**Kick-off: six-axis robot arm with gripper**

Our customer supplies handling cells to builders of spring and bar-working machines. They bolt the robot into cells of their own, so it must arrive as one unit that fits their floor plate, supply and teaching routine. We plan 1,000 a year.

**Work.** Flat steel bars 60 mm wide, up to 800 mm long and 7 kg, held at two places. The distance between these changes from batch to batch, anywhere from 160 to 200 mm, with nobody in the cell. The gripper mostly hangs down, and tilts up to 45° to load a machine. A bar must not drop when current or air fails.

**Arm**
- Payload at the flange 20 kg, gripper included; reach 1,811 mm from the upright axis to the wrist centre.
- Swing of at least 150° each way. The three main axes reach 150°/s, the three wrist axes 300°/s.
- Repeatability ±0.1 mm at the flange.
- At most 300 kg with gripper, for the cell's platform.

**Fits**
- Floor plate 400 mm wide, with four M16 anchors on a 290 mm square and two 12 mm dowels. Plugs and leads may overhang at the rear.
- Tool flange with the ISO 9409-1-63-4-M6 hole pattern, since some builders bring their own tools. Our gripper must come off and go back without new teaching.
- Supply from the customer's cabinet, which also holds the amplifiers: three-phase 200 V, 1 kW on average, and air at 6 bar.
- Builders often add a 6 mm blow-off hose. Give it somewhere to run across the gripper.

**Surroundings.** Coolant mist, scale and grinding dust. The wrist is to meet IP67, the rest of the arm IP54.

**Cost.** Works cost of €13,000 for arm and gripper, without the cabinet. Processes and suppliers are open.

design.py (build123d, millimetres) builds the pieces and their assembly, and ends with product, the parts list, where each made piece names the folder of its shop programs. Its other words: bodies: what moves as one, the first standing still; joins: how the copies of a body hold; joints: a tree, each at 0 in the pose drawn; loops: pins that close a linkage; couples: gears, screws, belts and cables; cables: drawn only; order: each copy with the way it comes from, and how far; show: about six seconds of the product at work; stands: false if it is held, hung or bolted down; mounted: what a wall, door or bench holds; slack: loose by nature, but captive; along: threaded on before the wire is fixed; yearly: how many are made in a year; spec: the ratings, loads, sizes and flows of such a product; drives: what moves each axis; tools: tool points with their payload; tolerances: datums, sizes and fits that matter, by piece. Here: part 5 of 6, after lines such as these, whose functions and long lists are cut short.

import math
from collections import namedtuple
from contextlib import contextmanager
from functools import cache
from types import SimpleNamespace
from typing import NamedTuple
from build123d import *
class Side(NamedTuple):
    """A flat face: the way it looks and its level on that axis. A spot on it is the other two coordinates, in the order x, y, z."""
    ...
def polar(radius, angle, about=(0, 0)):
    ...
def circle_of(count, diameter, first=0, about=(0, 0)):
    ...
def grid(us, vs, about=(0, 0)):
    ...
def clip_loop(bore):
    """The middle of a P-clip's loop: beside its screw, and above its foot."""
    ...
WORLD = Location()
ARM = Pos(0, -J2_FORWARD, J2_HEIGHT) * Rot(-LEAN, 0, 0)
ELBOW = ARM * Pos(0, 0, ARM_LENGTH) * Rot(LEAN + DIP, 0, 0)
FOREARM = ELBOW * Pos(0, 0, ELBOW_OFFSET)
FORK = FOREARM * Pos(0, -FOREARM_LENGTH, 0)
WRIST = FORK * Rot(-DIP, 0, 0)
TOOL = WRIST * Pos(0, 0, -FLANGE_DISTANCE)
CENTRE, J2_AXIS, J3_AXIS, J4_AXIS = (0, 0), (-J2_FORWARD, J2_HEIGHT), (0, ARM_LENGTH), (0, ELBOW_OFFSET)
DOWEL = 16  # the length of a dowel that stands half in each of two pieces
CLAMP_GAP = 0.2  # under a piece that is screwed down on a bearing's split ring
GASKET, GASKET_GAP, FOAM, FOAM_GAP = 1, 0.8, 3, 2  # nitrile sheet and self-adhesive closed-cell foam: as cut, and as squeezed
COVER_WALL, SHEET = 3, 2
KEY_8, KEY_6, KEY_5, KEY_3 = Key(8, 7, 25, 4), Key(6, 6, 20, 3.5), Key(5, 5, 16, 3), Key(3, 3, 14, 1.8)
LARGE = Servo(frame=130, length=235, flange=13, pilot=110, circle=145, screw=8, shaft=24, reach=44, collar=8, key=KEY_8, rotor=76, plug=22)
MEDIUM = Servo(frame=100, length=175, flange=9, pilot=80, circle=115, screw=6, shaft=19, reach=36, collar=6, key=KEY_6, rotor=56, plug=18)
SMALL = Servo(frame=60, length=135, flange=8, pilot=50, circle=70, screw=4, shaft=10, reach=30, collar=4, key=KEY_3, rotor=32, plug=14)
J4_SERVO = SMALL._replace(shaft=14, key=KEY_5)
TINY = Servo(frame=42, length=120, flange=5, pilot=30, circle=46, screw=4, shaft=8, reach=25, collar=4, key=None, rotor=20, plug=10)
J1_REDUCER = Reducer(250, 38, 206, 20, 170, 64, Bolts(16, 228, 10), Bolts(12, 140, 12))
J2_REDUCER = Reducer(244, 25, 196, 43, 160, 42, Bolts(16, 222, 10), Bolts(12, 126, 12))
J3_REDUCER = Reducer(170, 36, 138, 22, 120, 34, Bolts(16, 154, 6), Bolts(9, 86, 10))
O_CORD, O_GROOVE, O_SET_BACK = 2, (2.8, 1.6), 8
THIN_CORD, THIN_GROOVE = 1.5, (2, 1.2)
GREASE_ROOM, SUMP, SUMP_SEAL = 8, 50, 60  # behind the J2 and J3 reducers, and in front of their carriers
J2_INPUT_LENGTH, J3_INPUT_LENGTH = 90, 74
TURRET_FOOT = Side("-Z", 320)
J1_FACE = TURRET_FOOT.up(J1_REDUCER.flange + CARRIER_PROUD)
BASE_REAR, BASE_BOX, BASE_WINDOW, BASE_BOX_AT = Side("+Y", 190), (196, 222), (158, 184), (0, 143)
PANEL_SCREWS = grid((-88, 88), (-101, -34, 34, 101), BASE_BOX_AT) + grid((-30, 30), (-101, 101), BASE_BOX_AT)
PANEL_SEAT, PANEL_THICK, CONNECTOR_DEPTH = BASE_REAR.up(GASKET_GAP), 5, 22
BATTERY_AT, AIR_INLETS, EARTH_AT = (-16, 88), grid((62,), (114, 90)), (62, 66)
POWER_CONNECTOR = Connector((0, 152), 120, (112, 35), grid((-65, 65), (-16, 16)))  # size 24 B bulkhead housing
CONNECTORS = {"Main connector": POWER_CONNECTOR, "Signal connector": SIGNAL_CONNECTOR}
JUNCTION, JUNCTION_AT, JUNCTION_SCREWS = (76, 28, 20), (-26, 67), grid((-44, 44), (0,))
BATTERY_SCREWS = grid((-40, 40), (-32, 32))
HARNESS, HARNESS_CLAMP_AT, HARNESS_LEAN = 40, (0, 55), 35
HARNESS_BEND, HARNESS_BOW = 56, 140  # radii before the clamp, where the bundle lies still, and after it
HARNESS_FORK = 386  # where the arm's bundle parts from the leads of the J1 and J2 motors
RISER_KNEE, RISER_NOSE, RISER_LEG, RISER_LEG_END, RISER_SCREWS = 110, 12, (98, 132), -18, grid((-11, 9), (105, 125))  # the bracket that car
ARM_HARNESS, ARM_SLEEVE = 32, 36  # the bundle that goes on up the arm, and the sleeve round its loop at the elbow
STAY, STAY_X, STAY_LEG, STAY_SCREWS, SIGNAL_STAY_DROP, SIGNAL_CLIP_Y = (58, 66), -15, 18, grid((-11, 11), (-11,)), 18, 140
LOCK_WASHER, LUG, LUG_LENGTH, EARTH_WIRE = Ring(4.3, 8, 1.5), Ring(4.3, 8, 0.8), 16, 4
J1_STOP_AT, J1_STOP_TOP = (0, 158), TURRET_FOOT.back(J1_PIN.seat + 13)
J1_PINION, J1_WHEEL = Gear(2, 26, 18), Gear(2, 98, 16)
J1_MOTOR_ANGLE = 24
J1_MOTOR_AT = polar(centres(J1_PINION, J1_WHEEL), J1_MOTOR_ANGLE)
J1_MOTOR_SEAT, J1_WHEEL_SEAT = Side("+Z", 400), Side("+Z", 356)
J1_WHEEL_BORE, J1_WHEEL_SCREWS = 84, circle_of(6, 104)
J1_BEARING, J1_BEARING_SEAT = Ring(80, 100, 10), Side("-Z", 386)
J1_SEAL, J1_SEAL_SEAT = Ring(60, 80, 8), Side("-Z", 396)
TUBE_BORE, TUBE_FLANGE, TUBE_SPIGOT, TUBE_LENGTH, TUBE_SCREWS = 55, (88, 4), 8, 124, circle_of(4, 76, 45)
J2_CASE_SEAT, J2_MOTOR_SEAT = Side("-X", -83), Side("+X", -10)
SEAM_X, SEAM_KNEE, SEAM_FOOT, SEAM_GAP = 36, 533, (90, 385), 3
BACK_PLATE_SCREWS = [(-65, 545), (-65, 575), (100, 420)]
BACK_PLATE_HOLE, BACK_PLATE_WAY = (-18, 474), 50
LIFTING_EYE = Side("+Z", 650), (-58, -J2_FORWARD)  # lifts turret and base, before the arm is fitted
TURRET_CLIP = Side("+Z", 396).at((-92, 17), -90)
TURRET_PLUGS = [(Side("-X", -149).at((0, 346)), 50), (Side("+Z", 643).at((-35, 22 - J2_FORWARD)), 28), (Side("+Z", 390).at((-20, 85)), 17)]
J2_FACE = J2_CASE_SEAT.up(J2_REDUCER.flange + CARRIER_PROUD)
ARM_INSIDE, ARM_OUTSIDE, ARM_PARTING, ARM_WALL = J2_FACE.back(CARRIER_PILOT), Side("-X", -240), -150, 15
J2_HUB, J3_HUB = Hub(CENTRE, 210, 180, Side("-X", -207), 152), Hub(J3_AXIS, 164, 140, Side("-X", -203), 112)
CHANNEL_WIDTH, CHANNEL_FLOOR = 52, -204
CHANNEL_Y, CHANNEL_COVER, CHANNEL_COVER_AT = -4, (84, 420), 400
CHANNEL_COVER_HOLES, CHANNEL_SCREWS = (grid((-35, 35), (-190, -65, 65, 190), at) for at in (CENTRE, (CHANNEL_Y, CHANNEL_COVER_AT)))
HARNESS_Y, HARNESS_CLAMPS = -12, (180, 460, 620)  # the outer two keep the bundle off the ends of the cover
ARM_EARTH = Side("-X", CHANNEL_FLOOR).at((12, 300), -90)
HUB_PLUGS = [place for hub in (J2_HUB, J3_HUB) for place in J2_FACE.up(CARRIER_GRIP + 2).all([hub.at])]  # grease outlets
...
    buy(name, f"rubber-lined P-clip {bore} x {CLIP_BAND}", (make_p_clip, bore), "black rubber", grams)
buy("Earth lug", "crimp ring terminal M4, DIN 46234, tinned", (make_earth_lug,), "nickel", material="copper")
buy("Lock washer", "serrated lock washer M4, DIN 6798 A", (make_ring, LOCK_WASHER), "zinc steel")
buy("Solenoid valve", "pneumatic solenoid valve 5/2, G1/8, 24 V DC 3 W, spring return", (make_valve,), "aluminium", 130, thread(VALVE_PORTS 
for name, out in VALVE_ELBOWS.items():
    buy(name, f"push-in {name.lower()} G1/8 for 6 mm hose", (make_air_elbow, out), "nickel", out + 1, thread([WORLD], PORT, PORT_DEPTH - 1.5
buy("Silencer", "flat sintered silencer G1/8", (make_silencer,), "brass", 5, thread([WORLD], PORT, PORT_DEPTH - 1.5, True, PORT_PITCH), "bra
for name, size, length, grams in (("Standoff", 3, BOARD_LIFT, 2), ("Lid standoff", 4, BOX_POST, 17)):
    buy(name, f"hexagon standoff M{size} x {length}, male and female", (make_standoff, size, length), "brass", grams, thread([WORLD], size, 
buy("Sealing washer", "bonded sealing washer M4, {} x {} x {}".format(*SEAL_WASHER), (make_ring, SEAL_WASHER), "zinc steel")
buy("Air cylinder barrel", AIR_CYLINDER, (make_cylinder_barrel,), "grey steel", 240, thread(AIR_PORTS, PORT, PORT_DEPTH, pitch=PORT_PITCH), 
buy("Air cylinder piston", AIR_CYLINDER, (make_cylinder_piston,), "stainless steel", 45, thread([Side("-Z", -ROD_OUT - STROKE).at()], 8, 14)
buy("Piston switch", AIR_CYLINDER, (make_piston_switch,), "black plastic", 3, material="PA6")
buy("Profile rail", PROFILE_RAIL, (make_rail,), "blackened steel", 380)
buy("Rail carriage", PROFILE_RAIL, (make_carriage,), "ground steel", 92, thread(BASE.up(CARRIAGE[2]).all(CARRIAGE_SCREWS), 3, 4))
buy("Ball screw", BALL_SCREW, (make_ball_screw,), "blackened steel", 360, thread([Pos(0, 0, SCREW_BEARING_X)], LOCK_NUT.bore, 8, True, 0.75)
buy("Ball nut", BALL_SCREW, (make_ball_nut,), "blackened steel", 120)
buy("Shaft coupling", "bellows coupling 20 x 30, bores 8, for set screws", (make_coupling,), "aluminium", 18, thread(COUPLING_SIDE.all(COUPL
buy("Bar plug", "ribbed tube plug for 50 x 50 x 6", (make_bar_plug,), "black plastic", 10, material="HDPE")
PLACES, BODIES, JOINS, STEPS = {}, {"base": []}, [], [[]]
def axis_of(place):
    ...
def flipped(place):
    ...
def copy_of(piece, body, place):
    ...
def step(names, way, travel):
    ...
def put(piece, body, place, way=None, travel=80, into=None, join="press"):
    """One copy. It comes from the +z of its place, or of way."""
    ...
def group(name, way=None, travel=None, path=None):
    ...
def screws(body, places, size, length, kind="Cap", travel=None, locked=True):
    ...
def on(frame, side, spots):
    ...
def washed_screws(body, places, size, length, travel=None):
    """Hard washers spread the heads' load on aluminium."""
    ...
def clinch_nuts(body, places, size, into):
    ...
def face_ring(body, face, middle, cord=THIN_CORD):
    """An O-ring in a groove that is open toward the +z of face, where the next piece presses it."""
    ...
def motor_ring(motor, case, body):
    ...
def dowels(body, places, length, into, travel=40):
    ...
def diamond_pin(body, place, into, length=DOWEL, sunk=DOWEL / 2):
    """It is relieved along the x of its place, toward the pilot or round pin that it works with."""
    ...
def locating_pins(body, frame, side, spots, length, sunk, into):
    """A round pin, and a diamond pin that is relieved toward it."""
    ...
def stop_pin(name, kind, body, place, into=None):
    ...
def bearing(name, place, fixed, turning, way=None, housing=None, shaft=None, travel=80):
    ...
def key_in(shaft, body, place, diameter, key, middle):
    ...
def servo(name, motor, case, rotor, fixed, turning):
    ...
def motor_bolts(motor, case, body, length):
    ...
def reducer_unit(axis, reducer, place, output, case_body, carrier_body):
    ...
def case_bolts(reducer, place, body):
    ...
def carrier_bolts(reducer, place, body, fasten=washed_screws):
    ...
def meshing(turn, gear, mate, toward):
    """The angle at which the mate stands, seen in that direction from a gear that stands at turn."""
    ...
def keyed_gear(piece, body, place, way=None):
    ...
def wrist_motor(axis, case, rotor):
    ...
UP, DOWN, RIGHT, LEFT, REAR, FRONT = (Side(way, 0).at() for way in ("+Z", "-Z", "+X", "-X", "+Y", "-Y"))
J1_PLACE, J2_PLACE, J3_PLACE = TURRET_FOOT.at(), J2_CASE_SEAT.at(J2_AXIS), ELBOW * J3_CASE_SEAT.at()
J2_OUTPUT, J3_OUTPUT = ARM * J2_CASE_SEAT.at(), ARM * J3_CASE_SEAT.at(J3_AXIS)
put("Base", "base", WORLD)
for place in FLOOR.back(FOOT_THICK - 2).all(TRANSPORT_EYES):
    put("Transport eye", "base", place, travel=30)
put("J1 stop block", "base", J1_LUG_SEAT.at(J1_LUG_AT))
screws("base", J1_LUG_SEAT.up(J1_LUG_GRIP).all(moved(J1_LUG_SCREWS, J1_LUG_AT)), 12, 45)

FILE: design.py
with group("turret", UP, 120):
    put("Turret", "turret", WORLD)
    put("Lifting eye", "turret", LIFTING_EYE[0].at(LIFTING_EYE[1]), travel=25)
    put("J1 lip seal", "turret", J1_SEAL_SEAT.at(), into="Turret-1")
    with group("J1 reducer", DOWN, 120):
        reducer_unit("J1", J1_REDUCER, J1_PLACE, J1_PLACE, "turret", "base")
        with group("J1 centre gear", UP, 80):  # the sleeve stands on the anvil for its bearing, whose outer ring then slides into the turret's H7 seat
            put("J1 reducer input gear", "J1 centre gear", WORLD)
            put("J1 centre gear", "J1 centre gear", J1_WHEEL_SEAT.at())
            screws("J1 centre gear", J1_WHEEL_SEAT.up(J1_WHEEL.width).all(J1_WHEEL_SCREWS), 5, 25, "Countersunk")
            bearing("Centre gear bearing", J1_BEARING_SEAT.at(), "turret", "J1 centre gear", UP, shaft="J1 reducer input gear-1")
    case_bolts(J1_REDUCER, J1_PLACE, "turret")
    with group("cable tube", DOWN, 140):
        put("Cable tube", "base", J1_FACE.back().at())
        for end in (J1_FACE.up(TUBE_FLANGE[1]), J1_FACE.back(TUBE_LENGTH)):
            put("Tube bush", "base", end.at(), travel=20, into="Cable tube-1")
        put("Tube O-ring", "base", J1_FACE.back(TUBE_SPIGOT / 2).at(), travel=140)
    screws("base", J1_FACE.up(TUBE_FLANGE[1]).all(TUBE_SCREWS), 5, 12)
    stop_pin("J1 stop", "J1 stop", "turret", TURRET_FOOT.at(J1_STOP_AT))
    screws("turret", [J1_STOP_TOP.at(J1_STOP_AT)], 8, 25)
carrier_bolts(J1_REDUCER, J1_PLACE, "base", screws)
with group("back plate", UP, 280):
    put("Back plate", "turret", Side("+X", SEAM_X).at())
    put("Back plate grommet", "turret", Side("-X", SEAM_X).at(BACK_PLATE_HOLE))
screws("turret", Side("+X", SEAM_X + SHEET).all(BACK_PLATE_SCREWS), 5, 12)

J1_MOTOR, J1_ROTOR = (J1_MOTOR_SEAT.back().at(J1_MOTOR_AT, turn) for turn in (-90, meshing(0, J1_WHEEL, J1_PINION, J1_MOTOR_ANGLE)))
motor_ring(LARGE, J1_MOTOR, "turret")
with group("J1 motor", UP, 120):
    servo("Main motor", LARGE, J1_MOTOR, J1_ROTOR, "turret", "J1 rotor")
    put("J1 pinion", "J1 rotor", J1_ROTOR * Pos(0, 0, LARGE.collar))
    put("End washer M8", "J1 rotor", J1_ROTOR * Pos(0, 0, LARGE.collar + J1_PINION_LENGTH))
    screws("J1 rotor", [J1_ROTOR * Pos(0, 0, LARGE.collar + J1_PINION_LENGTH + 3)], 8, 20)
motor_bolts(LARGE, J1_MOTOR, "turret", 25)


# ---- J2 and lower arm
def main_axis(axis, reducer, case, output, name, motor, seat_place, body, input_length, bolt, flange_bolt):
    with group(axis + " reducer", case, 80):
        reducer_unit(axis, reducer, case, output, body, "lower arm")
    case_bolts(reducer, case, body)
    motor_ring(motor, seat_place, body)
    with group(axis + " motor", flipped(seat_place), 230):
        servo(name, motor, seat_place, seat_place, body, axis + " rotor")
        put(axis + " reducer input gear", axis + " rotor", seat_place)
        screws(axis + " rotor", [seat_place * Pos(0, 0, input_length)], motor.screw, bolt)
    motor_bolts(motor, seat_place, body, flange_bolt)


J2_MOTOR, J3_MOTOR = J2_MOTOR_SEAT.back().at(J2_AXIS), ELBOW * J3_MOTOR_SEAT.back().at(turn=90)
main_axis("J2", J2_REDUCER, J2_PLACE, J2_OUTPUT, "Main motor", LARGE, J2_MOTOR, "turret", J2_INPUT_LENGTH, 60, 25)
with group("lower arm", LEFT, 80):
    put("Lower arm", "lower arm", ARM)
    for hub, place in zip((J2_HUB, J3_HUB), HUB_PLUGS):
        put("Grease plug", "lower arm", ARM * place)
        face_ring("lower arm", ARM * J2_FACE.back().at(hub.at), SUMP_SEAL - O_CORD, O_CORD)
    stop_pin("J2 stop", "J2 stop", "lower arm", ARM * J2_STOP.at(J2_STOP_AT), "Lower arm-1")
carrier_bolts(J2_REDUCER, J2_OUTPUT, "lower arm")

# ---- elbow with J3 and J4
SPINDLE = ELBOW * J4_BEARING_FACE.at(J4_AXIS)
COUNTER_TURN = meshing(0, J4_GEAR, J4_COUNTER, -90)
COUNTERSHAFT = ELBOW * J4_ROOM_FLOOR.up(-COUNTER_BEARING.width).at(COUNTER_AT, COUNTER_TURN)
NEEDLE_PLACE = ELBOW * THRUST_SEAT.up(-NEEDLE_L - NEEDLE_SUNK).at(COUNTER_AT)
J4_MOTOR, J4_ROTOR = (ELBOW * J4_MOTOR_SEAT.back().at(J4_MOTOR_AT, turn) for turn in (90, meshing(COUNTER_TURN, J4_WHEEL, J4_PINION, -90)))
with group("elbow", RIGHT, 80):
    put("Elbow casing", "elbow", ELBOW)
    for name, place in zip(("lower J3 stop", "upper J3 stop"), on(ELBOW, J3_CASE_SEAT, J3_STOPS)):
        stop_pin(name, "Stop", "elbow", place, "Elbow casing-1")
    with group("J4 spindle", flipped(SPINDLE), 110):
        put("J4 spindle", "forearm", SPINDLE)
        diamond_pin("forearm", SPINDLE * BASE.back(SPINDLE_HEAD).at(FOREARM_PIN), "J4 spindle-1")
        bearing("J4 bearing", SPINDLE, "elbow", "forearm", shaft="J4 spindle-1", travel=100)
    face_ring("elbow", ELBOW * J4_FRONT.up(CLAMP_GAP).at(J4_AXIS), RETAINER_SEAL)
    put("J4 retainer", "elbow", flipped(SPINDLE))
    screws("elbow", on(flipped(SPINDLE), BASE.up(RETAINER.width), RETAINER_SCREWS), 5, 25, "Countersunk")
    put("J4 lip seal", "elbow", SPINDLE * Pos(0, 0, 2 - RETAINER.width), flipped(SPINDLE), into="J4 retainer-1")
    step([copy_of("Needle bearing cup", "elbow", NEEDLE_PLACE), copy_of("Needle bearing needles", "J4 countershaft", NEEDLE_PLACE)], NEEDLE_PLACE, 80)
    JOINS.append(["Needle bearing cup-1", "Elbow casing-1", "press"])
    put("Thrust washer", "elbow", ELBOW * THRUST_SEAT.at(COUNTER_AT))
    put("J4 gear", "forearm", SPINDLE * Pos(0, 0, J4_BEARING.width))
    screws("forearm", on(SPINDLE, BASE.up(J4_BEARING.width + J4_GEAR_WEB), J4_GEAR_SCREWS), 5, 30)
    # Wheel and ball bearing are pressed on at the bench. The shaft then slides into its needles, and the lid's H7 seat over the outer ring.
    with group("J4 countershaft", COUNTERSHAFT, 90):
        put("J4 countershaft", "J4 countershaft", COUNTERSHAFT)
        key_in("J4 countershaft-1", "J4 countershaft", COUNTERSHAFT, COUNTER_SEAT, KEY_5, COUNTER_KEY)
        put("J4 counter wheel", "J4 countershaft", COUNTERSHAFT * Pos(0, 0, COUNTER_WHEEL), into="J4 countershaft-1")
        bearing("Countershaft bearing", COUNTERSHAFT * Pos(0, 0, COUNTER_REAR), "elbow", "J4 countershaft", shaft="J4 countershaft-1")
    locating_pins("elbow", ELBOW, J4_BACK, LID_DOWELS, 16, 8, "Elbow casing-1")
    with group("gear lid", SPINDLE, 120):  # it goes on with flange sealant, which is no piece
        put("Gear lid", "elbow", ELBOW)
        put("J4 tail lip seal", "elbow", ELBOW * LID_BACK.back().at(J4_AXIS), into="Gear lid-1")
        bearing("J4 tail bearing", ELBOW * J4_BACK.at(J4_AXIS), "elbow", "forearm", flipped(SPINDLE), "Gear lid-1", "J4 spindle-1")
    screws("elbow", on(ELBOW, LID_BACK.up(-6), LID_SCREWS), 5, 25)
    motor_ring(J4_SERVO, J4_MOTOR, "elbow")
    with group("J4 motor", SPINDLE, 130):
        servo("Roll motor", J4_SERVO, J4_MOTOR, J4_ROTOR, "elbow", "J4 rotor")
        put("J4 pinion", "J4 rotor", J4_ROTOR * Pos(0, 0, SMALL.collar))
        screws("J4 rotor", [J4_ROTOR * Pos(0, 0, SMALL.collar) * J4_SET_SCREW * Pos(0, 0, -0.5)], 5, 6, "Set")
        bearing("J4 pinion bearing", J4_ROTOR * Pos(0, 0, SMALL.collar + J4_PINION_TEETH - J4_PINION_NECK[1] - J4_PINION_BEARING.width), "elbow", "J4 rotor", shaft="J4 pinion-1")
    motor_bolts(SMALL, J4_MOTOR, "elbow", 16)
    main_axis("J3", J3_REDUCER, J3_PLACE, J3_OUTPUT, "Elbow motor", MEDIUM, J3_MOTOR, "elbow", J3_INPUT_LENGTH, 50, 20)
carrier_bolts(J3_REDUCER, J3_OUTPUT, "lower arm")

# ---- forearm and wrist
with group("forearm", flipped(SPINDLE), 80):
    put("Forearm", "forearm", FOREARM)
    put("Lead grommet", "forearm", FOREARM * FOREARM_ROOT.back(FOREARM_PILOT + 1).at(), SPINDLE, into="Forearm-1")
washed_screws("forearm", on(FOREARM, FOREARM_ROOT.back(FOREARM_PILOT + FOREARM_GRIP), FOREARM_SCREWS), 8, 30)
HUB, STUB, J5_RING = WRIST * BODY_LEFT.at(), WRIST * BODY_RIGHT.at(), WRIST * HYPOID_FLOOR.at()
BEVEL = WRIST * Side("-X", 0).at(turn=180 / BEVEL_PINION.teeth - 90)
J6_RING = BEVEL * Pos(0, 0, BODY_HALF + HUB_LENGTH)
SPUR_TURN = meshing(0, WRIST_WHEEL, WRIST_PINION, SHAFT_ANGLE)
DRIVE_SHAFT = FORK * Side("+Y", 0).at(SHAFT_AT, SPUR_TURN)
J5_MOTOR, J5_ROTOR = (FORK * J5_MOTOR_SEAT.back().at(J5_MOTOR_AT, turn) for turn in (0, meshing(0, WRIST_WHEEL, WRIST_PINION, J5_MOTOR_ANGLE)))

J6_MOTOR, J6_ROTOR = (FORK * J6_MOTOR_SEAT.back().at(J6_MOTOR_AT, turn) for turn in (0, meshing(SPUR_TURN, WRIST_WHEEL, WRIST_PINION, J6_MOTOR_ANGLE)))
HYPOID_PINIONS = {"J5": FORK * Side("+Y", 0).at(J5_PINION_AT), "J6": FORK * Side("+Y", 0).at(J6_PINION_AT)}
WRIST_CLIP = FORK * BRACKET_SHELF.up(LEAD_STAY_THICK).at(LEAD_CLIP_AT, 180)
with group("wrist", FORK * FRONT, 350):
    put("Wrist fork", "forearm", FORK)
    with group("wrist body", FORK * FRONT, 130):
        put("Wrist body", "wrist", WRIST)
        face_ring("wrist", HUB, HUB_SEAL)
        with group("J6 cartridge", WRIST * DOWN, 140):
            put("J6 housing", "wrist", WRIST)
            put("J6 lip seal", "wrist", WRIST * BODY_FOOT.up(J6_HOUSING.width).back().at(), WRIST * DOWN, into="J6 housing-1")
            put("Tool flange", "flange", WRIST, WRIST * DOWN, 190)
            bearing("J6 bearing", WRIST * J6_BEARING_SEAT.at(), "wrist", "flange", shaft="Tool flange-1", travel=150)
            put("J6 ring nut", "flange", WRIST * J6_BEARING_SEAT.up(J6_BEARING.width).at(), travel=140)  # set with thread lock
            face_ring("wrist", WRIST * BODY_FOOT.back().at(), J6_HOUSING_SEAL)
            put("J6 clamp ring", "wrist", WRIST * BODY_FOOT.back().at(), travel=140)
            put("J6 bevel wheel", "flange", WRIST * DOWN, WRIST, 130, "Tool flange-1")
        screws("wrist", on(WRIST, BODY_FOOT.up(J6_HOUSING_FLANGE), J6_HOUSING_SCREWS), 5, 25)
        bearing("J6 tail bearing", WRIST * BODY_TOP.up(-J6_TAIL_SEAL.width - J6_TAIL_BEARING.width - 1).at(), "wrist", "flange", housing="Wrist body-1", shaft="Tool flange-1")
        put("J6 tail lip seal", "wrist", WRIST * BODY_TOP.back().at(), WRIST, into="Wrist body-1")
        put("Small grease plug", "wrist", WRIST * J6_PLUG * Pos(0, 0, 1))
    put("J5 lip seal", "forearm", FORK * HYPOID_FLOOR.up(-J5_BEARING.width - J5_SEAL.width).at(), into="Wrist fork-1")
    with group("J5 hub", HUB, 80):
        put("J5 hub", "wrist", HUB)
        inner, outer = HUB * Pos(0, 0, BEVEL_SHIM.width - HUB_PILOT[1]), HUB * Pos(0, 0, HUB_LENGTH - BEVEL_SHIM.width - BEVEL_BEARING.width)
        bearing("Bevel bearing", inner, "wrist", "J6 bevel", flipped(HUB), "J5 hub-1", "J6 bevel pinion-1")
        put("Bevel shim", "J6 bevel", flipped(inner))
        put("J6 bevel pinion", "J6 bevel", BEVEL, flipped(HUB))
        put("Bevel spacer", "J6 bevel", inner * Pos(0, 0, BEVEL_BEARING.width))
        bearing("Bevel bearing", outer, "wrist", "J6 bevel", HUB, "J5 hub-1", "J6 bevel pinion-1")
        put("Bevel shim", "J6 bevel", outer * Pos(0, 0, BEVEL_BEARING.width))
    bearing("J5 bearing", J5_RING * Pos(0, 0, -J5_BEARING.width), "forearm", "wrist", shaft="J5 hub-1")
    put("J5 retainer", "forearm", FORK * HYPOID_FLOOR.at())
    screws("forearm", on(FORK, HYPOID_FLOOR.up(J5_RETAINER.width), J5_RETAINER_SCREWS), 3, 10, "Countersunk")
    put("J5 hub shim", "wrist", J5_RING)
    put("J5 ring shim", "wrist", J5_RING)
    put("J5 hypoid ring", "wrist", J5_RING)
    put("Pull dowel", "wrist", J5_RING * Pos(*HUB_PIN, HYPOID_WEB - HUB_PIN_LENGTH), into="Wrist body-1")
    screws("wrist", on(J5_RING, BASE.up(HYPOID_WEB), HUB_SCREWS), 5, 30, "Countersunk")
    put("J6 hypoid ring", "J6 bevel", J6_RING, into="J6 bevel pinion-1")
    put("End washer M6", "J6 bevel", J6_RING * Pos(0, 0, J6_RING_HUB.width))
    screws("J6 bevel", [J6_RING * Pos(0, 0, J6_RING_HUB.width + 2)], 6, 12, "Button")
    put("J5 stub", "wrist", STUB)
    screws("wrist", on(STUB, BASE.up(STUB_FLANGE[1]), STUB_SCREWS), 4, 16)
    bearing("Stub bearing", STUB * Pos(0, 0, STUB_SHOULDER), "forearm", "wrist", housing="Wrist fork-1")
    put("Bearing cheek cap", "forearm", FORK * RIGHT_CHEEK.at())
    screws("forearm", on(FORK, RIGHT_CHEEK.up(CAP_THICK), RIGHT_CAP_SCREWS), 4, 12, "Button")
    for axis, pinion in HYPOID_PINIONS.items():
        body, front, shaft = axis + " pinion", FORK * CARTRIDGE_BACK.up(-CARTRIDGE.width).at(*CARTRIDGES[axis]), axis + " hypoid pinion-1"
        with group(axis + " pinion cartridge", pinion, 140):
            cartridge = put("Pinion cartridge", "forearm", front)
            for shoulder in (BASE.up(PINION_BEARING.width).back(), BASE.up(CARTRIDGE.width - PINION_BEARING.width)):
                bearing("Pinion bearing", front * shoulder.at(), "forearm", body, housing=cartridge, shaft=shaft)
            put("Pinion shim", body, flipped(front))
            put(axis + " hypoid pinion", body, pinion, flipped(pinion), 100)
            put("Lock nut M15 with thread lock", body, front * Pos(0, 0, CARTRIDGE.width))
            key_in(shaft, body, pinion, SMALL.shaft, KEY_3, FRONT_GEARS + GEAR_KEY)
            keyed_gear("Wrist wheel", body, pinion * Pos(0, 0, FRONT_GEARS))
        screws("forearm", on(front, BASE.up(CARTRIDGE.width), circle_of(2, CARTRIDGE_BOLTS.circle)), CARTRIDGE_BOLTS.size, 16, travel=50)
    with group("gear cheek cover", HUB, 60):
        put("Gear cheek cover", "forearm", FORK * LEFT_COVER)
        put("Small grease plug", "forearm", FORK * LEFT_COVER * CHEEK_PLUG)
        put("Cheek O-ring", "forearm", FORK * LEFT_CHEEK.up(CAP_O_RING).at(), flipped(HUB))
    screws("forearm", on(FORK * LEFT_COVER, BASE.up(CAP_THICK), LEFT_COVER_SCREWS), 4, 12, "Button")
    locating_pins("forearm", FORK, FORK_BACK, WRIST_DOWELS, 28, 7, "Wrist fork-1")
    put("Spur room O-ring", "forearm", FORK * FORK_BACK.back(THIN_GROOVE[1] / 2).at(), FORK * REAR)
    with group("motor plate", FORK * REAR, 60):
        put("Motor plate", "forearm", FORK)
        bearing("Shaft bearing", DRIVE_SHAFT * Pos(0, 0, J5_MOTOR_SEAT.level - SMALL_BEARING.width), "forearm", "J6 shaft", housing="Motor plate-1", shaft="J6 drive shaft-1")
        locating_pins("forearm", FORK, J5_MOTOR_SEAT, SPAR_DOWELS, DOWEL, DOWEL / 2, "Motor plate-1")
        put("Motor spar", "forearm", FORK, FORK * REAR)
        screws("forearm", on(FORK, FORK_BACK.up(6.5).back(), SPAR_SCREWS), 6, 20)
        locating_pins("forearm", FORK, SPAR_END, SPAR_DOWELS, DOWEL, DOWEL / 2, "Motor spar-1")
        wrist_motor("J5", J5_MOTOR, J5_ROTOR)
        # The ram pushes the shaft by its own end into the front bearing, whose inner ring stands on a tube through the plate.
        with group("J6 drive shaft", FORK * REAR, 190):
            put("J6 drive shaft", "J6 shaft", DRIVE_SHAFT)
            key_in("J6 drive shaft-1", "J6 shaft", DRIVE_SHAFT, SMALL_BEARING.bore, KEY_3, REAR_GEAR + GEAR_KEY)
            keyed_gear("Wrist wheel", "J6 shaft", DRIVE_SHAFT * Pos(0, 0, REAR_GEAR))
            bearing("Shaft bearing", DRIVE_SHAFT * Pos(0, 0, BRACKET_FLOOR.level), "forearm", "J6 shaft", shaft="J6 drive shaft-1")
            put("Drive shaft lip seal", "forearm", FORK * SPAR_END.at(SHAFT_AT), FORK * FRONT, 190, "Motor bracket-1")
        with group("motor bracket", FORK * REAR, 60):  # its H7 seat slides over the rear bearing, while a forked plate backs the seal
            put("Motor bracket", "forearm", FORK)
            put("Small grease plug", "forearm", FORK * BRACKET_PLUG)
        screws("forearm", on(FORK, J6_MOTOR_SEAT, SPAR_SCREWS), 6, 60)
        key_in("J6 drive shaft-1", "J6 shaft", DRIVE_SHAFT, SMALL_BEARING.bore, KEY_3, FRONT_GEARS + GEAR_KEY)
        keyed_gear("Wrist pinion", "J6 shaft", DRIVE_SHAFT * Pos(0, 0, FRONT_GEARS), flipped(DRIVE_SHAFT))
        wrist_motor("J6", J6_MOTOR, J6_ROTOR)
    screws("forearm", on(FORK, J5_MOTOR_SEAT, PLATE_SCREWS), 5, 25)
    put("Lead stay", "forearm", FORK * BRACKET_SHELF.at())
    screws("forearm", on(FORK, BRACKET_SHELF.up(LEAD_STAY_THICK), LEAD_STAY_SCREWS), 5, 12, "Button")
    put("Lead clip", "forearm", WRIST_CLIP)
    screws("forearm", [WRIST_CLIP * Pos(0, 0, 2)], 5, 8, "Button")
for spots, flank in ((WRIST_SCREWS[::2], DOWN), (WRIST_SCREWS[1::2], UP)):  # the joint has flange sealant, which is no piece
    screws("forearm", on(FORK, WRIST_SCREW_SEAT, spots), 6, 45)
    STEPS[-1][-1] = {"put": STEPS[-1][-1]["put"], "path": [list(Vector(axis_of(FORK * toward)) * far) for toward, far in ((FRONT, 50), (flank, 120))]}
PIECES["Pillar"]["threads"] = thread([WORLD], 6, PILLAR_STUD, True) + thread([Pos(0, 0, PILLAR)], 6, 14)
PIECES["J6 ring nut"]["threads"] = thread([Pos(0, 0, J6_NUT.width)], J6_NUT.bore, J6_NUT.width, pitch=1)
PIECES["Tool flange"]["threads"] = thread([BEVEL_SEAT.at()], J6_NUT.bore, J6_THREAD, True, 1)
PIECES["Gear lid"]["threads"] = thread(LID_BACK.all(HOOD_PILLARS), 6, PILLAR_STUD + 2)

# ---- plugs, harness clips and covers
for body, frame, plugs in (("turret", WORLD, TURRET_PLUGS), ("elbow", ELBOW, ELBOW_PLUGS)):
    for place, _ in plugs:
        put("Grease plug", body, frame * place, travel=20)
put("Harness clip", "turret", TURRET_CLIP, travel=40)
screws("turret", [TURRET_CLIP * Pos(0, 0, 2)], 5, 10, "Button")
PANEL = PANEL_SEAT.up(PANEL_THICK)
EARTH_LUG = PANEL_SEAT.back().at(EARTH_AT, 180)
put("Panel gasket", "base", BASE_REAR.up((GASKET + GASKET_GAP) / 2).back().at(), REAR)
with group("connector panel", path=[[0, 80, 0], [0, 0, 50], [0, 140, 0]]):  # it is held high until the clamp and the harness's loop are over the window's sill
    put("Connector panel", "base", PANEL.back().at())
    for name, connector in CONNECTORS.items():
        put(name, "base", PANEL.at(connector.at))
        screws("base", PANEL.up(4).all(moved(connector.screws, connector.at)), 4, 8, "Button")
    put("Battery box", "base", PANEL.at(BATTERY_AT))
    screws("base", PANEL.up(4).all(moved(BATTERY_SCREWS, BATTERY_AT)), 4, 8, "Button", locked=False)
    put("Junction block", "base", PANEL_SEAT.back().at(JUNCTION_AT))
    screws("base", PANEL_SEAT.back(4).all(moved(JUNCTION_SCREWS, JUNCTION_AT)), 4, 8, "Button")
    put("Earth lug", "base", EARTH_LUG)
    with group("riser bracket", FRONT, 80):
        clinch_nuts("base", RISER_WEB.back(BRACKET_SHEET).all([RISER_CLIP]), 5, put("Riser bracket", "base", WORLD))
    with group("signal bracket", FRONT, 80):
        clinch_nuts("base", on(SIGNAL_STAY, BASE.back(SHEET), [STAY_CLIP]), 5, put("Harness bracket", "base", SIGNAL_STAY))
    for place in (EARTH_LUG * Pos(0, 0, LUG.width), *PANEL_SEAT.back(BRACKET_SHEET).all(RISER_SCREWS), *on(SIGNAL_STAY, Side("-Y", STAY[1] / 2 - SHEET), STAY_SCREWS)):
        put("Lock washer", "base", place)
        screws("base", [place * Pos(0, 0, LOCK_WASHER.width)], 4, 8, "Button")
    for clip, place, way_in in (("Base cable clamp", RISER_WEB.at(RISER_CLIP, 180 + HARNESS_LEAN), LEFT), ("Lead clip", SIGNAL_STAY * Pos(STAY_CLIP), FRONT)):
        put(clip, "base", place, way_in)
        screws("base", [place * Pos(0, 0, 2)], 5, 8, "Button")
    for at in AIR_INLETS:
        put("Air inlet", "base", PANEL.at(at))
        put("Air inlet nut", "base", PANEL_SEAT.back().at(at))
screws("base", PANEL.all(PANEL_SCREWS), 5, 16, "Button")
for piece, body, frame, places in (("Shoulder cover", "turret", WORLD, shoulder_cover_screws()), ("Elbow cover", "elbow", ELBOW, elbow_cover_screws())):
    put(piece, body, frame, RIGHT, 230)
    for place in places:
        screws(body, [frame * place], 5, 12, "Button", locked=False)  # thread lock would craze the ABS
for z in HARNESS_CLAMPS:
    clip = ARM * Side("-X", CHANNEL_FLOOR).at((HARNESS_Y + CLIP_REACH, z), 180)
    put("Harness clip", "lower arm", clip)
    screws("lower arm", [clip * Pos(0, 0, 2)], 5, 10, "Button")
put("Earth lug", "lower arm", ARM * ARM_EARTH)
put("Lock washer", "lower arm", ARM * ARM_EARTH * Pos(0, 0, LUG.width))
screws("lower arm", [ARM * ARM_EARTH * Pos(0, 0, LUG.width + LOCK_WASHER.width)], 4, 8, "Button")
put("Channel cover", "lower arm", ARM * ARM_OUTSIDE.at((CHANNEL_Y, CHANNEL_COVER_AT)))
screws("lower arm", on(ARM, ARM_OUTSIDE.up(SHEET), CHANNEL_SCREWS), 5, 12, "Button")
for piece, hub in (("Shoulder cap", J2_HUB), ("Elbow cap", J3_HUB)):
    put(piece, "lower arm", ARM * hub.face.at(hub.at))
    screws("lower arm", on(ARM * hub.face.at(hub.at), BASE.up(SHEET), hub_screws(hub)), 5, 12, "Button")
put("Hatch gasket", "forearm", FOREARM * HATCH.up((GASKET_GAP - GASKET) / 2).at(HATCH_AT))
put("Forearm cover", "forearm", FOREARM * HATCH.up(GASKET_GAP).at(HATCH_AT))
screws("forearm", on(FOREARM * HATCH.at(HATCH_AT), BASE.up(GASKET_GAP + SHEET), HATCH_SCREWS), 5, 10, "Button")
for place in on(ELBOW, LID_BACK, HOOD_PILLARS):
    put("Pillar", "elbow", place)

with group("elbow hood", ELBOW * REAR, 190):
    put("Elbow hood", "elbow", ELBOW)
    put("Hood gasket", "elbow", ELBOW * HOOD_RIM.up((FOAM_GAP - FOAM) / 2).at(), into="Elbow hood-1", join="glue")
    for name, place in zip(("J3 lead grommet", "Crown grommet"), hood_ways()):
        put(name, "elbow", ELBOW * place, travel=30, into="Elbow hood-1")
    put("Hood gland", "elbow", ELBOW * HOOD_REAR.at(HOOD_INLET_AT))
    put("Gland nut M50", "elbow", ELBOW * HOOD_REAR.back(HOOD_WALL).at(HOOD_INLET_AT), travel=180)
screws("elbow", on(ELBOW, HOOD_REAR, HOOD_PILLARS), 6, 20)
for clip in elbow_clips():
    put("Harness clip", "elbow", ELBOW * clip, travel=40)
    screws("elbow", [ELBOW * clip * Pos(0, 0, 2)], 5, 10, "Button")

# ---- valve box
SADDLE = ELBOW * BOX_DECK.at(BOX_AT)
VALVES = [ELBOW * BOX_DECK.up(k * VALVE_THICK).at(VALVE_AT) for k in (0, 1)]
VALVE_BOARD = ELBOW * BOX_DECK.up(BOARD_LIFT).at(BOARD_AT)
LEAD_COUPLER = ELBOW * BOX_DECK.at(COUPLER_AT)
with group("box saddle", SADDLE, 100):
    put("Box saddle", "elbow", SADDLE)
    clinch_nuts("elbow", on(SADDLE, BASE.back(SHEET), DECK_NUTS), 3, "Box saddle-1")
    clinch_nuts("elbow", on(SADDLE, BASE.back(SHEET), BOX_POSTS), 4, "Box saddle-1")
    put("Conduit elbow", "elbow", SADDLE * Side("+X", BOX[0] / 2).at((CONDUIT_Y, CONDUIT_OUTLET)))
    put("Gland nut M32", "elbow", SADDLE * Side("-X", BOX[0] / 2 - SHEET).at((CONDUIT_Y, CONDUIT_OUTLET)), travel=20)
screws("elbow", on(ELBOW, BOX_DECK, BOX_SCREWS), 6, 12, "Button")
step([copy_of("Tool lead " + name, "elbow", LEAD_COUPLER) for name in ("socket", "plug")], SADDLE, 60)
screws("elbow", on(LEAD_COUPLER, BASE.up(2), COUPLER_SCREWS), 3, 6)
put("Grommet", "elbow", SADDLE * Pos(CONDUIT_GUIDE, CONDUIT_Y, SHEET - SADDLE_SKIRT))
for name, at in (("Box inlet grommet", BOX_INLET), ("Box outlet grommet", BOX_OUTLET), ("Box vent", BOX_VENT_AT)):
    put(name, "elbow", ELBOW * BOX_DECK.at(at), into="Box saddle-1")
for number, valve in enumerate(VALVES, 1):
    with group(f"valve {number}", SADDLE, 60):
        put("Solenoid valve", "elbow", valve)
        for port, fitting in zip(EXHAUST_PORTS + VALVE_PORTS[::-1], ("Silencer", "Silencer", *reversed(VALVE_ELBOWS))):
            put(fitting, "elbow", valve * port, travel=30)
screws("elbow", on(VALVES[1], BASE.up(VALVE_THICK), VALVE_SCREWS), 3, 40)
for place in on(VALVE_BOARD, BASE.up(-BOARD_LIFT), BOARD_HOLES):
    put("Standoff", "elbow", place)
put("Valve board", "elbow", VALVE_BOARD)
screws("elbow", on(VALVE_BOARD, BASE.up(BOARD_THICK), BOARD_HOLES), 3, 6)
put("Box gasket", "elbow", SADDLE, into="Box saddle-1", join="glue")
step([copy_of("Lid standoff", "elbow", place) for place in on(SADDLE, BASE, BOX_POSTS)], SADDLE, 60)
put("Box lid", "elbow", SADDLE * Pos(0, 0, FOAM_GAP))
step([copy_of("Sealing washer", "elbow", place) for place in on(SADDLE, BASE.up(BOX_POST + COVER_WALL), BOX_POSTS)], SADDLE, 20)
screws("elbow", on(SADDLE, BASE.up(BOX_POST + COVER_WALL + SEAL_WASHER.width), BOX_POSTS), 4, 10, "Button", locked=False)

# ---- conduit guides and retractor
GUIDES = [FOREARM * place * BASE.back(BRACKET_SHEET).at(HOLDER_AT, 180) for place in BRACKET_PLACES]
RETRACTOR_FOOT = GUIDES[1] * HOLDER_EYE * Pos(0, 0, HOLDER.width / 2 - RETRACTOR_SEAT)
for name, place, guide, at in zip(("rear", "front"), BRACKET_PLACES, GUIDES, BRACKET_PADS):
    with group(name + " conduit guide", FOREARM * RIGHT, 120):
        clinch_nuts("forearm", on(FOREARM * place, BASE, moved(HOLDER_SCREWS, HOLDER_AT)), 5, put("Conduit bracket", "forearm", FOREARM * place))
        put("Conduit guide", "forearm", guide)
        screws("forearm", on(guide, BASE.up(HOLDER_FOOT[2]), HOLDER_SCREWS), 5, 12, "Button")
    screws("forearm", on(FOREARM, BRACKET_PAD.up(BRACKET_SHEET), moved(BRACKET_SCREWS, at)), 5, 10)
put("Conduit collar", "forearm", RETRACTOR_FOOT * Pos(0, 0, RETRACTOR.width - RETRACTOR_SEAT), FOREARM * DOWN)
put("Retractor spring", "forearm", RETRACTOR_FOOT, FOREARM * DOWN)  # squeezed between its seats

# ---- tool
SPREAD_SCREW = TOOL * Side("+X", 0).at(SCREW_AT)
SPREAD_MOTOR = TOOL * Side("+X", DRIVE_BLOCK[0] - 2 * SPACER_LENGTH).at(SCREW_AT, -90)
UNITS = {"left": TOOL * Pos(-UNIT_X, 0, 0), "right": TOOL * Pos(UNIT_X, 0, 0)}
CYLINDERS = {hand: unit * DECK.at((0, UNIT_Y)) for hand, unit in UNITS.items()}
LEVERS = {f"{hand} {which} finger": unit * Pos(0, UNIT_Y, 0) * Rot(0, 0, turn) * Pos(0, LEVER_Y, 0) for hand, unit in UNITS.items() for which, turn in (("front", 180), ("rear", 0))}
with group("tool adapter", DOWN, 80):
    put("Tool adapter", "flange", TOOL)
    for place in (BASE.at(FLANGE_PIN), BASE.back(ADAPTER_THICK).at(TOOL_PIN)):
        diamond_pin("flange", TOOL * place, "Tool adapter-1")
screws("flange", on(TOOL, PLATE_TOP.back(), FLANGE_SCREWS), 6, 20)
with group("tool", DOWN, 80):
    put("Crossbar", "flange", TOOL)
    put("Bar plug", "flange", TOOL * Side("+X", BAR_ENDS[1]).at(BAR_MIDDLE), into="Crossbar-1")
    rail = BAR_FRONT.at((0, BAR_MIDDLE[1]))
    step([copy_of("Profile rail", "flange", TOOL * rail), *(copy_of("Rail carriage", hand + " unit", unit * rail) for hand, unit in UNITS.items())], FRONT, 40)
    for covered in (False, True):
        screws("flange", on(TOOL * rail, BASE.up(RAIL[2] - RAIL_SINK), [spot for spot in RAIL_SCREWS if (abs(abs(spot[0]) - UNIT_X) < CARRIAGE[0] / 2) == covered]), 3, 10)
    STEPS[-1][-1]["aside"] = {"Rail carriage-1": [60, 0, 0], "Rail carriage-2": [-60, 0, 0]}
    for hand, unit in UNITS.items():
        body, piston, cylinder = hand + " unit", hand + " piston", CYLINDERS[hand]
        with group(hand + " slide", FRONT, 60):
            put(hand.title() + " slide plate", body, unit)
            put("Cylinder deck", body, unit, FRONT)
            for x in POSTS[hand]:
                put("Unit post", body, unit * Pos(x, 0, 0), FRONT)
            screws(body, on(unit, SLIDE_BACK, grid(POSTS[hand], POST_SCREW_Z) + DECK_SCREWS), 5, 20)
        screws(body, on(unit, SLIDE_FRONT.up(-3.5), moved(CARRIAGE_SCREWS, (0, BAR_MIDDLE[1]))), 3, 10, travel=70)
        switches = [copy_of("Piston switch", body, cylinder * Pos(x, -CYLINDER / 2, z)) for x, z in zip(SWITCH_X, SWITCH_Z)]
        step([copy_of("Air cylinder barrel", body, cylinder), copy_of("Air cylinder piston", piston, cylinder), *switches], UP, 80)
        screws(body, on(cylinder, BASE.up(CYLINDER_LENGTH), CYLINDER_SCREWS), 5, 60)
        for port in AIR_PORTS:
            put("Air elbow", body, cylinder * port, travel=30)
    with group("spread drive", DOWN, 70):
        put("Ball screw", "spread screw", SPREAD_SCREW)
        for hand, unit in UNITS.items():
            nut = unit * Side("+X", -NUT_HOUSING[0] / 2).at(SCREW_AT)
            with group(hand + " nut", LEFT if hand == "left" else RIGHT, 190):
                put("Nut housing", hand + " unit", unit)
                put("Ball nut", hand + " unit", nut, LEFT)
                screws(hand + " unit", on(nut, BASE.back(BALL_NUT_FLANGE[2]), BALL_NUT_SCREWS), 4, 20)
        for piece, way, kind, seats in (("Drive block", LEFT, "Angular bearing", ((SCREW_BEARING_X, LEFT), (DRIVE_BLOCK[1] - ANGULAR_BEARING.width, RIGHT))),
                                        ("Tail block", RIGHT, "Shaft bearing", ((TAIL_BLOCK[0], LEFT),))):
            with group(piece.lower(), way, 90):
                block = put(piece, "flange", TOOL)
                for x, comes in seats:
                    bearing(kind, SPREAD_SCREW * Pos(0, 0, x), "flange", "spread screw", comes, block, "Ball screw-1")
        put("Lock nut M10 with thread lock", "spread screw", SPREAD_SCREW * Pos(0, 0, SCREW_BEARING_X - LOCK_NUT.width), LEFT)
    screws("flange", on(TOOL, BLOCK_FOOT.up(-8), DRIVE_BLOCK_SCREWS + TAIL_BLOCK_SCREWS), 5, 40)
    coupling = SPREAD_SCREW * Pos(0, 0, COUPLING_X - COUPLING.width)
    put("Shaft coupling", "spread screw", coupling, LEFT)
    put("Coupling housing", "flange", SPREAD_SCREW * Pos(0, 0, DRIVE_BLOCK[0] - SPACER_LENGTH), LEFT)
    put("Motor adapter", "flange", SPREAD_SCREW * Pos(0, 0, DRIVE_BLOCK[0] - 2 * SPACER_LENGTH), LEFT)
    servo("Spread motor", TINY, SPREAD_MOTOR, SPREAD_MOTOR, "flange", "spread screw")
    motor_bolts(TINY, SPREAD_MOTOR, "flange", 70)
    screws("spread screw", on(coupling, COUPLING_SIDE, COUPLING_SCREWS), SET_SCREW, 6, "Set", 20)
    for hand, unit in UNITS.items():
        wedge, stem = unit * Pos(0, UNIT_Y, 0), BASE.up(WEDGE_TOP - WEDGE_STEM)
        with group(hand + " pivot plate", DOWN, 80):
            plate = put(hand.title() + " pivot plate", hand + " unit", unit)
            for place in on(wedge, JAW_PLATE.up(-JAW_PLATE_THICK), WEDGE_PINS):
                put("Wedge pin", hand + " unit", place, into=plate)
            with group(hand + " wedge", UP, 50):
                block = put("Wedge", hand + " piston", wedge)
                for place in on(wedge, stem.up(WEDGE_BUSH.width), WEDGE_PINS) + on(wedge, stem, WEDGE_PINS):
                    put("Wedge bush", hand + " piston", place, DOWN, 30, block)
        screws(hand + " unit", on(unit, JAW_PLATE.back(JAW_PLATE_THICK), grid(POSTS[hand], POST_FOOT_Y) + NUT_HOUSING_SCREWS), 5, 25)
        screws(hand + " piston", [wedge * stem.back().at()], 8, 45)  # last, so that the rod finds its place on the guided wedge
        for body, lever in LEVERS.items():
            if body.startswith(hand):
                cam, pivot = (Pos(lever.position) * Side("+X", 0).at((0, z)) for z in (CAM_PIN_Z, PIVOT_Z))
                with group(body + " roller", RIGHT, 20):
                    put("Pivot bush", body, cam * Pos(0, 0, -PIVOT_BUSH.width / 2), into=put("Cam roller", body, cam * Pos(0, 0, -ROLLER.width / 2)))
                with group(body, DOWN, 60):
                    arm = put("Finger lever", body, lever)
                    for place in (pivot, flipped(pivot)):
                        put("Pivot bush", body, place * Pos(0, 0, 1), travel=20, into=arm)
                    finger = put("Finger", body, lever, lever * FRONT)
                    put("Finger pad", body, lever * Side("-Y", PAD_SUNK - FINGER[1]).at(FINGER_PAD_AT), into=finger, join="glue")
                    screws(body, on(lever, Side("-Y", -FINGER[1]), grid((0,), FINGER_SCREW_Z)), 5, 16)
                dowels(body, [cam * Pos(0, 0, -DOWEL / 2)], DOWEL, arm, 18)
                dowels(hand + " unit", [pivot * Pos(0, 0, -JAW_SPINE)], 2 * JAW_SPINE, plate, 45)
    with group("top plate", UP, 40):
        put("Top plate", "flange", TOOL)
        locating_pins("flange", TOOL, BAR_TOP.back(), BAR_DOWELS, DOWEL, DOWEL / 2, "Top plate-1")
    screws("flange", on(TOOL, PLATE_TOP, BAR_SCREWS), 6, 16)
    put("End plate", "flange", TOOL, LEFT, 30)
    screws("flange", on(TOOL, END_PLATE.up(END_PLATE_THICK), END_PLATE_SCREWS), 4, 12, "Button")
    step([copy_of("Swivel holder", "flange", TOOL * BAR_SWIVEL), copy_of("Swivel ball", "swivel", TOOL * BAR_SWIVEL * HOLDER_EYE)], REAR, 40)
    screws("flange", on(TOOL * BAR_SWIVEL, BASE.up(HOLDER_FOOT[2]), HOLDER_SCREWS), 5, 12, "Button")
    put("Tool eye", "flange", TOOL * PLATE_TOP.at(TOOL_EYE_AT))
    with group("hose guide", UP, 40):
        put("Hose guide", "flange", TOOL * PLATE_TOP.at(GUIDE_AT))
        put("Guide nut", "flange", TOOL * PLATE_TOP.at(GUIDE_AT), DOWN, 20)
washed_screws("flange", on(TOOL, BAR_TOP.back(), TOOL_SCREWS), 6, 20)
PIECES["Guide nut"], MAKERS["Guide nut"] = {"bought": f"ISO4032 M{GUIDE_WIRE}"}, (make_nut,)
PIECES["Hose guide"]["threads"] = thread([Pos(0, 0, GUIDE_SUNK)], GUIDE_WIRE, 2 * GUIDE_SUNK, True)
PIECES["Top plate"]["threads"] = thread([PLATE_TOP.at(GUIDE_AT)], GUIDE_WIRE, TOP_PLATE_THICK)


def copies(piece):
    maker, *sizes = MAKERS[piece]
    shape = maker(*sizes)
    return [place * shape for place in PLACES[piece]]

# ================================================================ cables
CABLES = []
MAIN_POWER, ELBOW_POWER, POWER = ((d, "#d9781e rubber") for d in (14, 11, 8))
ENCODER, HYBRID, SIGNAL, HOSE, THIN, EARTH = (5, "#2f7d46 rubber"), (9, "black rubber"), (7, "black rubber"), 6, (2.5, "black rubber"), (EARTH_WIRE, "#9ab52c rubber")
BATTERY, EARTH_CORES = (4, "black rubber"), (7, EARTH[1])


def way(body, frame, *points):
    """Points (x, y, z) on one body; the cable passes a place along its z."""
    return [(body, (frame * p).position, Vector(axis_of(frame * p))) if isinstance(p, Location) else (body, (frame * Pos(p)).position, None) for p in points]


def laid(points):
    """Gives each point the direction of the arc through its neighbours."""
    def tangent(k):
        chords = [b[1] - a[1] for a, b in zip(points[max(k - 1, 0):k + 1], points[max(k, 1):k + 2])]
        return sum((chord / chord.length**2 for chord in chords), Vector()).normalized()

    return [(body, p, tangent(k) if heading is None else heading) for k, (body, p, heading) in enumerate(points)]


def strand(trunk, radius, angle):
    """The way of one lead of a bundle."""
    side, run = Vector(1, 0, 0), []
    for body, p, heading in laid(trunk):
        if run:
            between = (run[-1][2] + heading).normalized()
            side -= between * (2 * side.dot(between))
        u, v = polar(radius, angle)
        run.append((body, p + side * u + heading.cross(side) * v, heading))
    return run


def outer_strand(trunk, diameter, angle):
    """A lead in the outer layer of the arm's bundle."""
    return strand(trunk, (ARM_HARNESS - 1 - diameter) / 2, angle)


def lead(kind, *runs):
    CABLES.append({"d": kind[0], "finish": kind[1], "through": [[body, list(p), list(heading)] for body, p, heading in laid(sum(runs, []))]})


def heading(direction, x, y, z):
    return Pos(x, y, z) * Side(direction, 0).at()


def bent(place, radius, angle):
    """The place so far on round a bend toward its +y."""
    return place * Pos(0, radius, 0) * Rot(-angle, 0, 0) * Pos(0, -radius, 0)


def plug(body, place, motor, hand, entry):
    """The end of a lead, in a motor's power (-1) or encoder (1) plug."""
    rear, front = plug_span(motor)
    x, y = (motor.frame + motor.plug) / 2, hand * 0.55 * motor.plug
    return way(body, place, {"front": heading("-Z", x, y, front), "rear": heading("+Z", x, y, rear), "top": heading("-X", x + motor.plug / 2, y, (rear + front) / 2)}[entry])


def through(place, kind, number, wall, direction="+Z"):
    """A lead in one way of a sealing grommet on the elbow."""
    return way("elbow", place, *(heading(direction, *kind.ways[number][1], z) for z in (-wall, 0)[::Side(direction, 0).sign]))


def mouth(body, port, out=ELBOW_OUT):
    return way(body, port, heading("-X", ELBOW_ARM, 0, out))


CONNECTOR_BACK, HARNESS_X = PANEL.level - CONNECTOR_DEPTH, CHANNEL_FLOOR - CLIP_LIFT
CLAMP_IN, CLAMP_OUT = (Pos(0, *HARNESS_CLAMP_AT) * Rot(HARNESS_LEAN, 0, 0) * Pos(0, 0, z) for z in (-CLIP_BAND / 2, CLIP_BAND / 2))
# From the main connector the bundle drops toward the floor, turns up through its clamp, and rises along J1 into the cable tube.
DROP, LOW_POINT = (bent(CLAMP_IN, HARNESS_BEND, HARNESS_LEAN - angle) for angle in (180, 90))
RISER_SLEEVE = (way("base", WORLD, CLAMP_IN, CLAMP_OUT, bent(CLAMP_OUT, HARNESS_BOW, HARNESS_LEAN), heading("+Z", 0, 0, J1_FACE.level - TUBE_FLANGE[1])) +
                way("turret", WORLD, heading("+Z", 0, 0, HARNESS_FORK)))
RISER = way("base", WORLD, heading("-Y", 0, CONNECTOR_BACK, POWER_CONNECTOR.at[1]), DROP, LOW_POINT) + RISER_SLEEVE
# Where each lead lies in the sleeve, as radius and angle: the power and encoder leads of J1 to J6, and the rest.
POWER_LAY = [(12.5, 64), (12.5, 133), (14, 323), (8, 4), (2, 100), (8, 193)]
ENCODER_LAY = [(17, 22), (17, 167), (5.5, 302), (5.5, 247), (10.5, 257), (10.5, 285)]
SIGNAL_LAY, HYBRID_LAY, EARTH_LAY, HOSE_LAY = (15.5, 200), (15, 232), (17.5, 298), [(16.5, 259), (16.5, 280)]
SIGNAL_DROP, HOSE_DROPS = (-26, 100, 165), [[(47, 130, 84), (10, 102, 27)], [(50, 130, 62), (17, 102, 27)]]  # left and right of the power leads, which they join at the low point
OVER_TURRET = (way("turret", WORLD, heading("+Z", 0, -7, HARNESS_FORK), heading("-X", -46, -7, 427)) +
               way("turret", TURRET_CLIP, *(heading("-Y", CLIP_REACH, y, CLIP_LIFT) for y in (CLIP_BAND / 2, -CLIP_BAND / 2))))
SHOULDER_LOOP = (way("turret", WORLD, (-162, -18, 385), (-210, -28, 358), (-266, -50, 332), (-312, -82, 385)) +
                 way("lower arm", ARM, (-290, 48, -5), (-238, 0, 115)))
CHANNEL_RUN = way("lower arm", ARM, *(heading("+Z", HARNESS_X, HARNESS_Y, z) for z in (HARNESS_CLAMPS[0] - CLIP_BAND, HARNESS_CLAMPS[-1] + CLIP_BAND)))
# The loop for J3, 0.56 m long, stands out beside the hub and reaches the elbow from the front, where the lower arm never swings.
ELBOW_LOOP = way("lower arm", ARM, (-245, -28, 712), (-278, -96, 765)) + way("elbow", ELBOW, (-269, -157, 96), (-201, -195, 141), (-119, -160, 155), (-96, -120, 154))
ELBOW_RUN = ([point for clip in elbow_clips() for point in way("elbow", ELBOW * clip, *(heading("-Y", CLIP_REACH, y, CLIP_LIFT) for y in (CLIP_BAND / 2, -CLIP_BAND / 2)))] +
             way("elbow", ELBOW, (-79, 224, 154), (-38, 274, 189), heading("-Y", 0, HOOD_REAR.level + HOOD_GLAND.width, HOOD_INLET_AT[1])))
TO_ARM = OVER_TURRET + SHOULDER_LOOP + CHANNEL_RUN[:1]
TRUNK = TO_ARM + CHANNEL_RUN[1:] + ELBOW_LOOP + ELBOW_RUN + way("elbow", ELBOW, heading("-Y", 0, HOOD_REAR.level - 14, HOOD_INLET_AT[1]))
# The conduit has a loop of 0.75 m for J4, and one of 0.47 m for the wrist, to which the retractor lends up to 0.2 m. Its end turns in the swivel.
DRESS = (way("elbow", SADDLE, *(heading("-Z", CONDUIT_GUIDE, CONDUIT_Y, z) for z in (CONDUIT_OUTLET - CONDUIT_BEND - 1, -4 - SADDLE_SKIRT))) +
         way("elbow", ELBOW, (164, -75, 170), (197, -104, 75), (148, -152, -2), (32, -179, 36)) + way("forearm", ELBOW, (26, -170, 153), (101, -207, 219)) +
         [point for guide in GUIDES for point in way("forearm", guide, *(heading("-Y", 0, y, HOLDER_LIFT) for y in (HOLDER.width / 2, -HOLDER.width / 2)))] +
         way("forearm", TOOL, (152, 136, 84)) + way("flange", TOOL, heading("-Z", 226, 76, -30), heading("-X", 156, 76, -100), *(heading("-X", x, BAR + HOLDER_LIFT, BAR_MIDDLE[1]) for x in (HOLDER.width, -HOLDER.width / 2 - 4))))
TOOL_TRUNK = (way("elbow", ELBOW, heading("-Z", *BOX_OUTLET, BOX_DECK.level - SHEET)) +
              way("elbow", SADDLE, *(heading("+X", x, CONDUIT_Y, CONDUIT_OUTLET) for x in (BOX[0] / 2 - 4, CONDUIT_GUIDE - CONDUIT_BEND))) + DRESS)
CLIMBS = {"left": [(-58, 77, -16), (-92, 60, 7), heading("-X", -130, 48, 6), heading("-Y", -160, 20, 8)],  # from the swivel over the top plate, for each unit's hoses and leads
          "right": [heading("+Z", -56, 84, -14), heading("+X", -18, 78, 22), heading("+X", 40, 70, 27), heading("-Y", 76, 30, 12)]}
SIGNAL_WAYS = [CENTRE, *circle_of(6, SIGNAL[0] + ENCODER[0] + 0.4)]  # in their clip: the valve board's lead, and the encoder leads of J1 to J6 round it


def through_j1(lay, run):
    """A lead from the main connector to the fork, where its run in the arm's bundle begins, if it has one."""
    return strand(RISER, *lay) + run[1:]


def from_signal_connector(number, run):
    """The run, but from the signal connector and its clip, and down beside the power leads."""
    x, z = SIGNAL_WAYS[number]
    clip = Pos(STAY_X + x, SIGNAL_CLIP_Y, SIGNAL_STAY.position.Z + clip_loop(LEAD_CLIP)[1] + z)
    return (way("base", clip, *(heading("-Y", 0, y, 0) for y in (CONNECTOR_BACK - SIGNAL_CLIP_Y, 8, -8))) +
            way("base", Pos(x, -z), heading("-Z", *SIGNAL_DROP), heading("-Z", *SIGNAL_DROP[:2], DROP.position.Z)) + run[2:])


def motor_lead(kind, axis, run, *runs):
    lead(kind, from_signal_connector(axis, through_j1(ENCODER_LAY[axis - 1], run)) if kind is ENCODER else through_j1(POWER_LAY[axis - 1], run), *runs)


for axis, motor, tops, spots in ((1, J1_MOTOR, ((6, 12, 406), (16, 7, 406)), ((0, -9), (12, -4))), (2, J2_MOTOR, ((-7, 13, 422), (-16, 10, 422)), ((-2, 8), (10, 12)))):
    for hand, kind, top, (y, z) in zip((-1, 1), (MAIN_POWER, ENCODER), tops, moved(spots, BACK_PLATE_HOLE)):
        motor_lead(kind, axis, [], way("turret", WORLD, heading("+Z", *top)), [("turret", Vector(SEAM_X, y, z), Vector(3, -2, 1).normalized())], plug("turret", motor, LARGE, hand, "front"))
for hand, kind, (across, up) in ((-1, POWER, (4.2, -2)), (1, ENCODER, (2.7, 4.6))):
    kinds = [ELBOW_POWER if kind is POWER else kind, kind, kind, kind]
    j3, j4, j5, j6 = (outer_strand(TRUNK, d, angle) for (d, _), angle in zip(kinds, (0, 55, 97, 139))) if kind is POWER else (strand(TRUNK, 3.55, 45 + 90 * k) for k in range(4))
    motor_lead(kinds[0], 3, j3, way("elbow", ELBOW, (18, 88, 198 + 5 * hand)), through(ELBOW * hood_ways()[0], J3_GROMMET, hand > 0, SIDE_WALL),
               way("elbow", ELBOW, heading("-Z", 116 - 5 * hand, 28, 139)), plug("elbow", J3_MOTOR, MEDIUM, hand, "top"))
    motor_lead(kind, 4, j4, plug("elbow", J4_MOTOR, SMALL, hand, "top"))
    for axis, run, motor, side, entry, pass_by in ((5, j5, J5_MOTOR, 1, "top", (J6_MOTOR_SEAT.level + 80, BRACKET_FRONT.level - 10)), (6, j6, J6_MOTOR, -1, "rear", ())):
        reach, lift = clip_loop(LEAD_CLIP)
        motor_lead(kind, axis, run, way("elbow", FOREARM, heading("-Y", side * across, 40, up)),
                   way("forearm", WRIST_CLIP, *(heading("+Y", reach - side * across, y, lift + up) for y in (-CLIP_BAND / 2, CLIP_BAND / 2))),
                   way("forearm", FORK, *(heading("-Y", 22, y, 14 + 7 * hand) for y in pass_by)), plug("forearm", motor, SMALL, hand, entry))
lead(EARTH, through_j1(EARTH_LAY, outer_strand(TO_ARM, EARTH_WIRE, 315)), way("lower arm", ARM * ARM_EARTH, heading("-X", LUG_LENGTH, 0, LUG.width + EARTH_WIRE / 2)))


def into_box(number, angle):
    """From the fork along the arm's bundle into the hood, and up through its crown and the floor of the valve box."""
    (diameter, (x, y)), crown = INLET_GROMMET.ways[number], ELBOW * hood_ways()[1]
    return (outer_strand(TRUNK, diameter, angle) + way("elbow", ELBOW, (x + 10, y + 62, y + 246)) + through(crown, INLET_GROMMET, number, CROWN_WALL) +
            through(ELBOW * BOX_DECK.at(BOX_INLET), INLET_GROMMET, number, SHEET))


def out_of_box(number, radius=0, angle=0):
    """Down through the floor of the valve box, and along the conduit."""
    return through(ELBOW * BOX_DECK.at(BOX_OUTLET), OUTLET_GROMMET, number, SHEET, "-Z") + strand(TOOL_TRUNK, radius, -angle)[1:]


def board_plug(at):
    return way("elbow", VALVE_BOARD, heading("-Z", *at, BOARD_THICK))


def backward(run):
    return [(body, p, -direction) for body, p, direction in run[::-1]]


lead(SIGNAL, from_signal_connector(0, through_j1(SIGNAL_LAY, into_box(0, 178))), way("elbow", ELBOW, heading("-Y", 36, -30, BOX_DECK.level + 44)), board_plug(SIGNAL_PLUG))
lead(HYBRID, through_j1(HYBRID_LAY, into_box(1, 221)), way("elbow", LEAD_COUPLER, heading("-Y", 0, COUPLER[1] / 2, COUPLER_LIFT)))
MOTOR_SLEEVE = laid(way("flange", TOOL, (-66, 75, -70), (-120, 67, -104), (-190, 60, -118), (-262, 46, -138), (-325, 34, -136)))
lead(HYBRID, way("elbow", LEAD_COUPLER, heading("-Y", 0, -COUPLER[1] / 2, COUPLER_LIFT)), out_of_box(0), MOTOR_SLEEVE, plug("flange", SPREAD_MOTOR, TINY, 0, "front"))
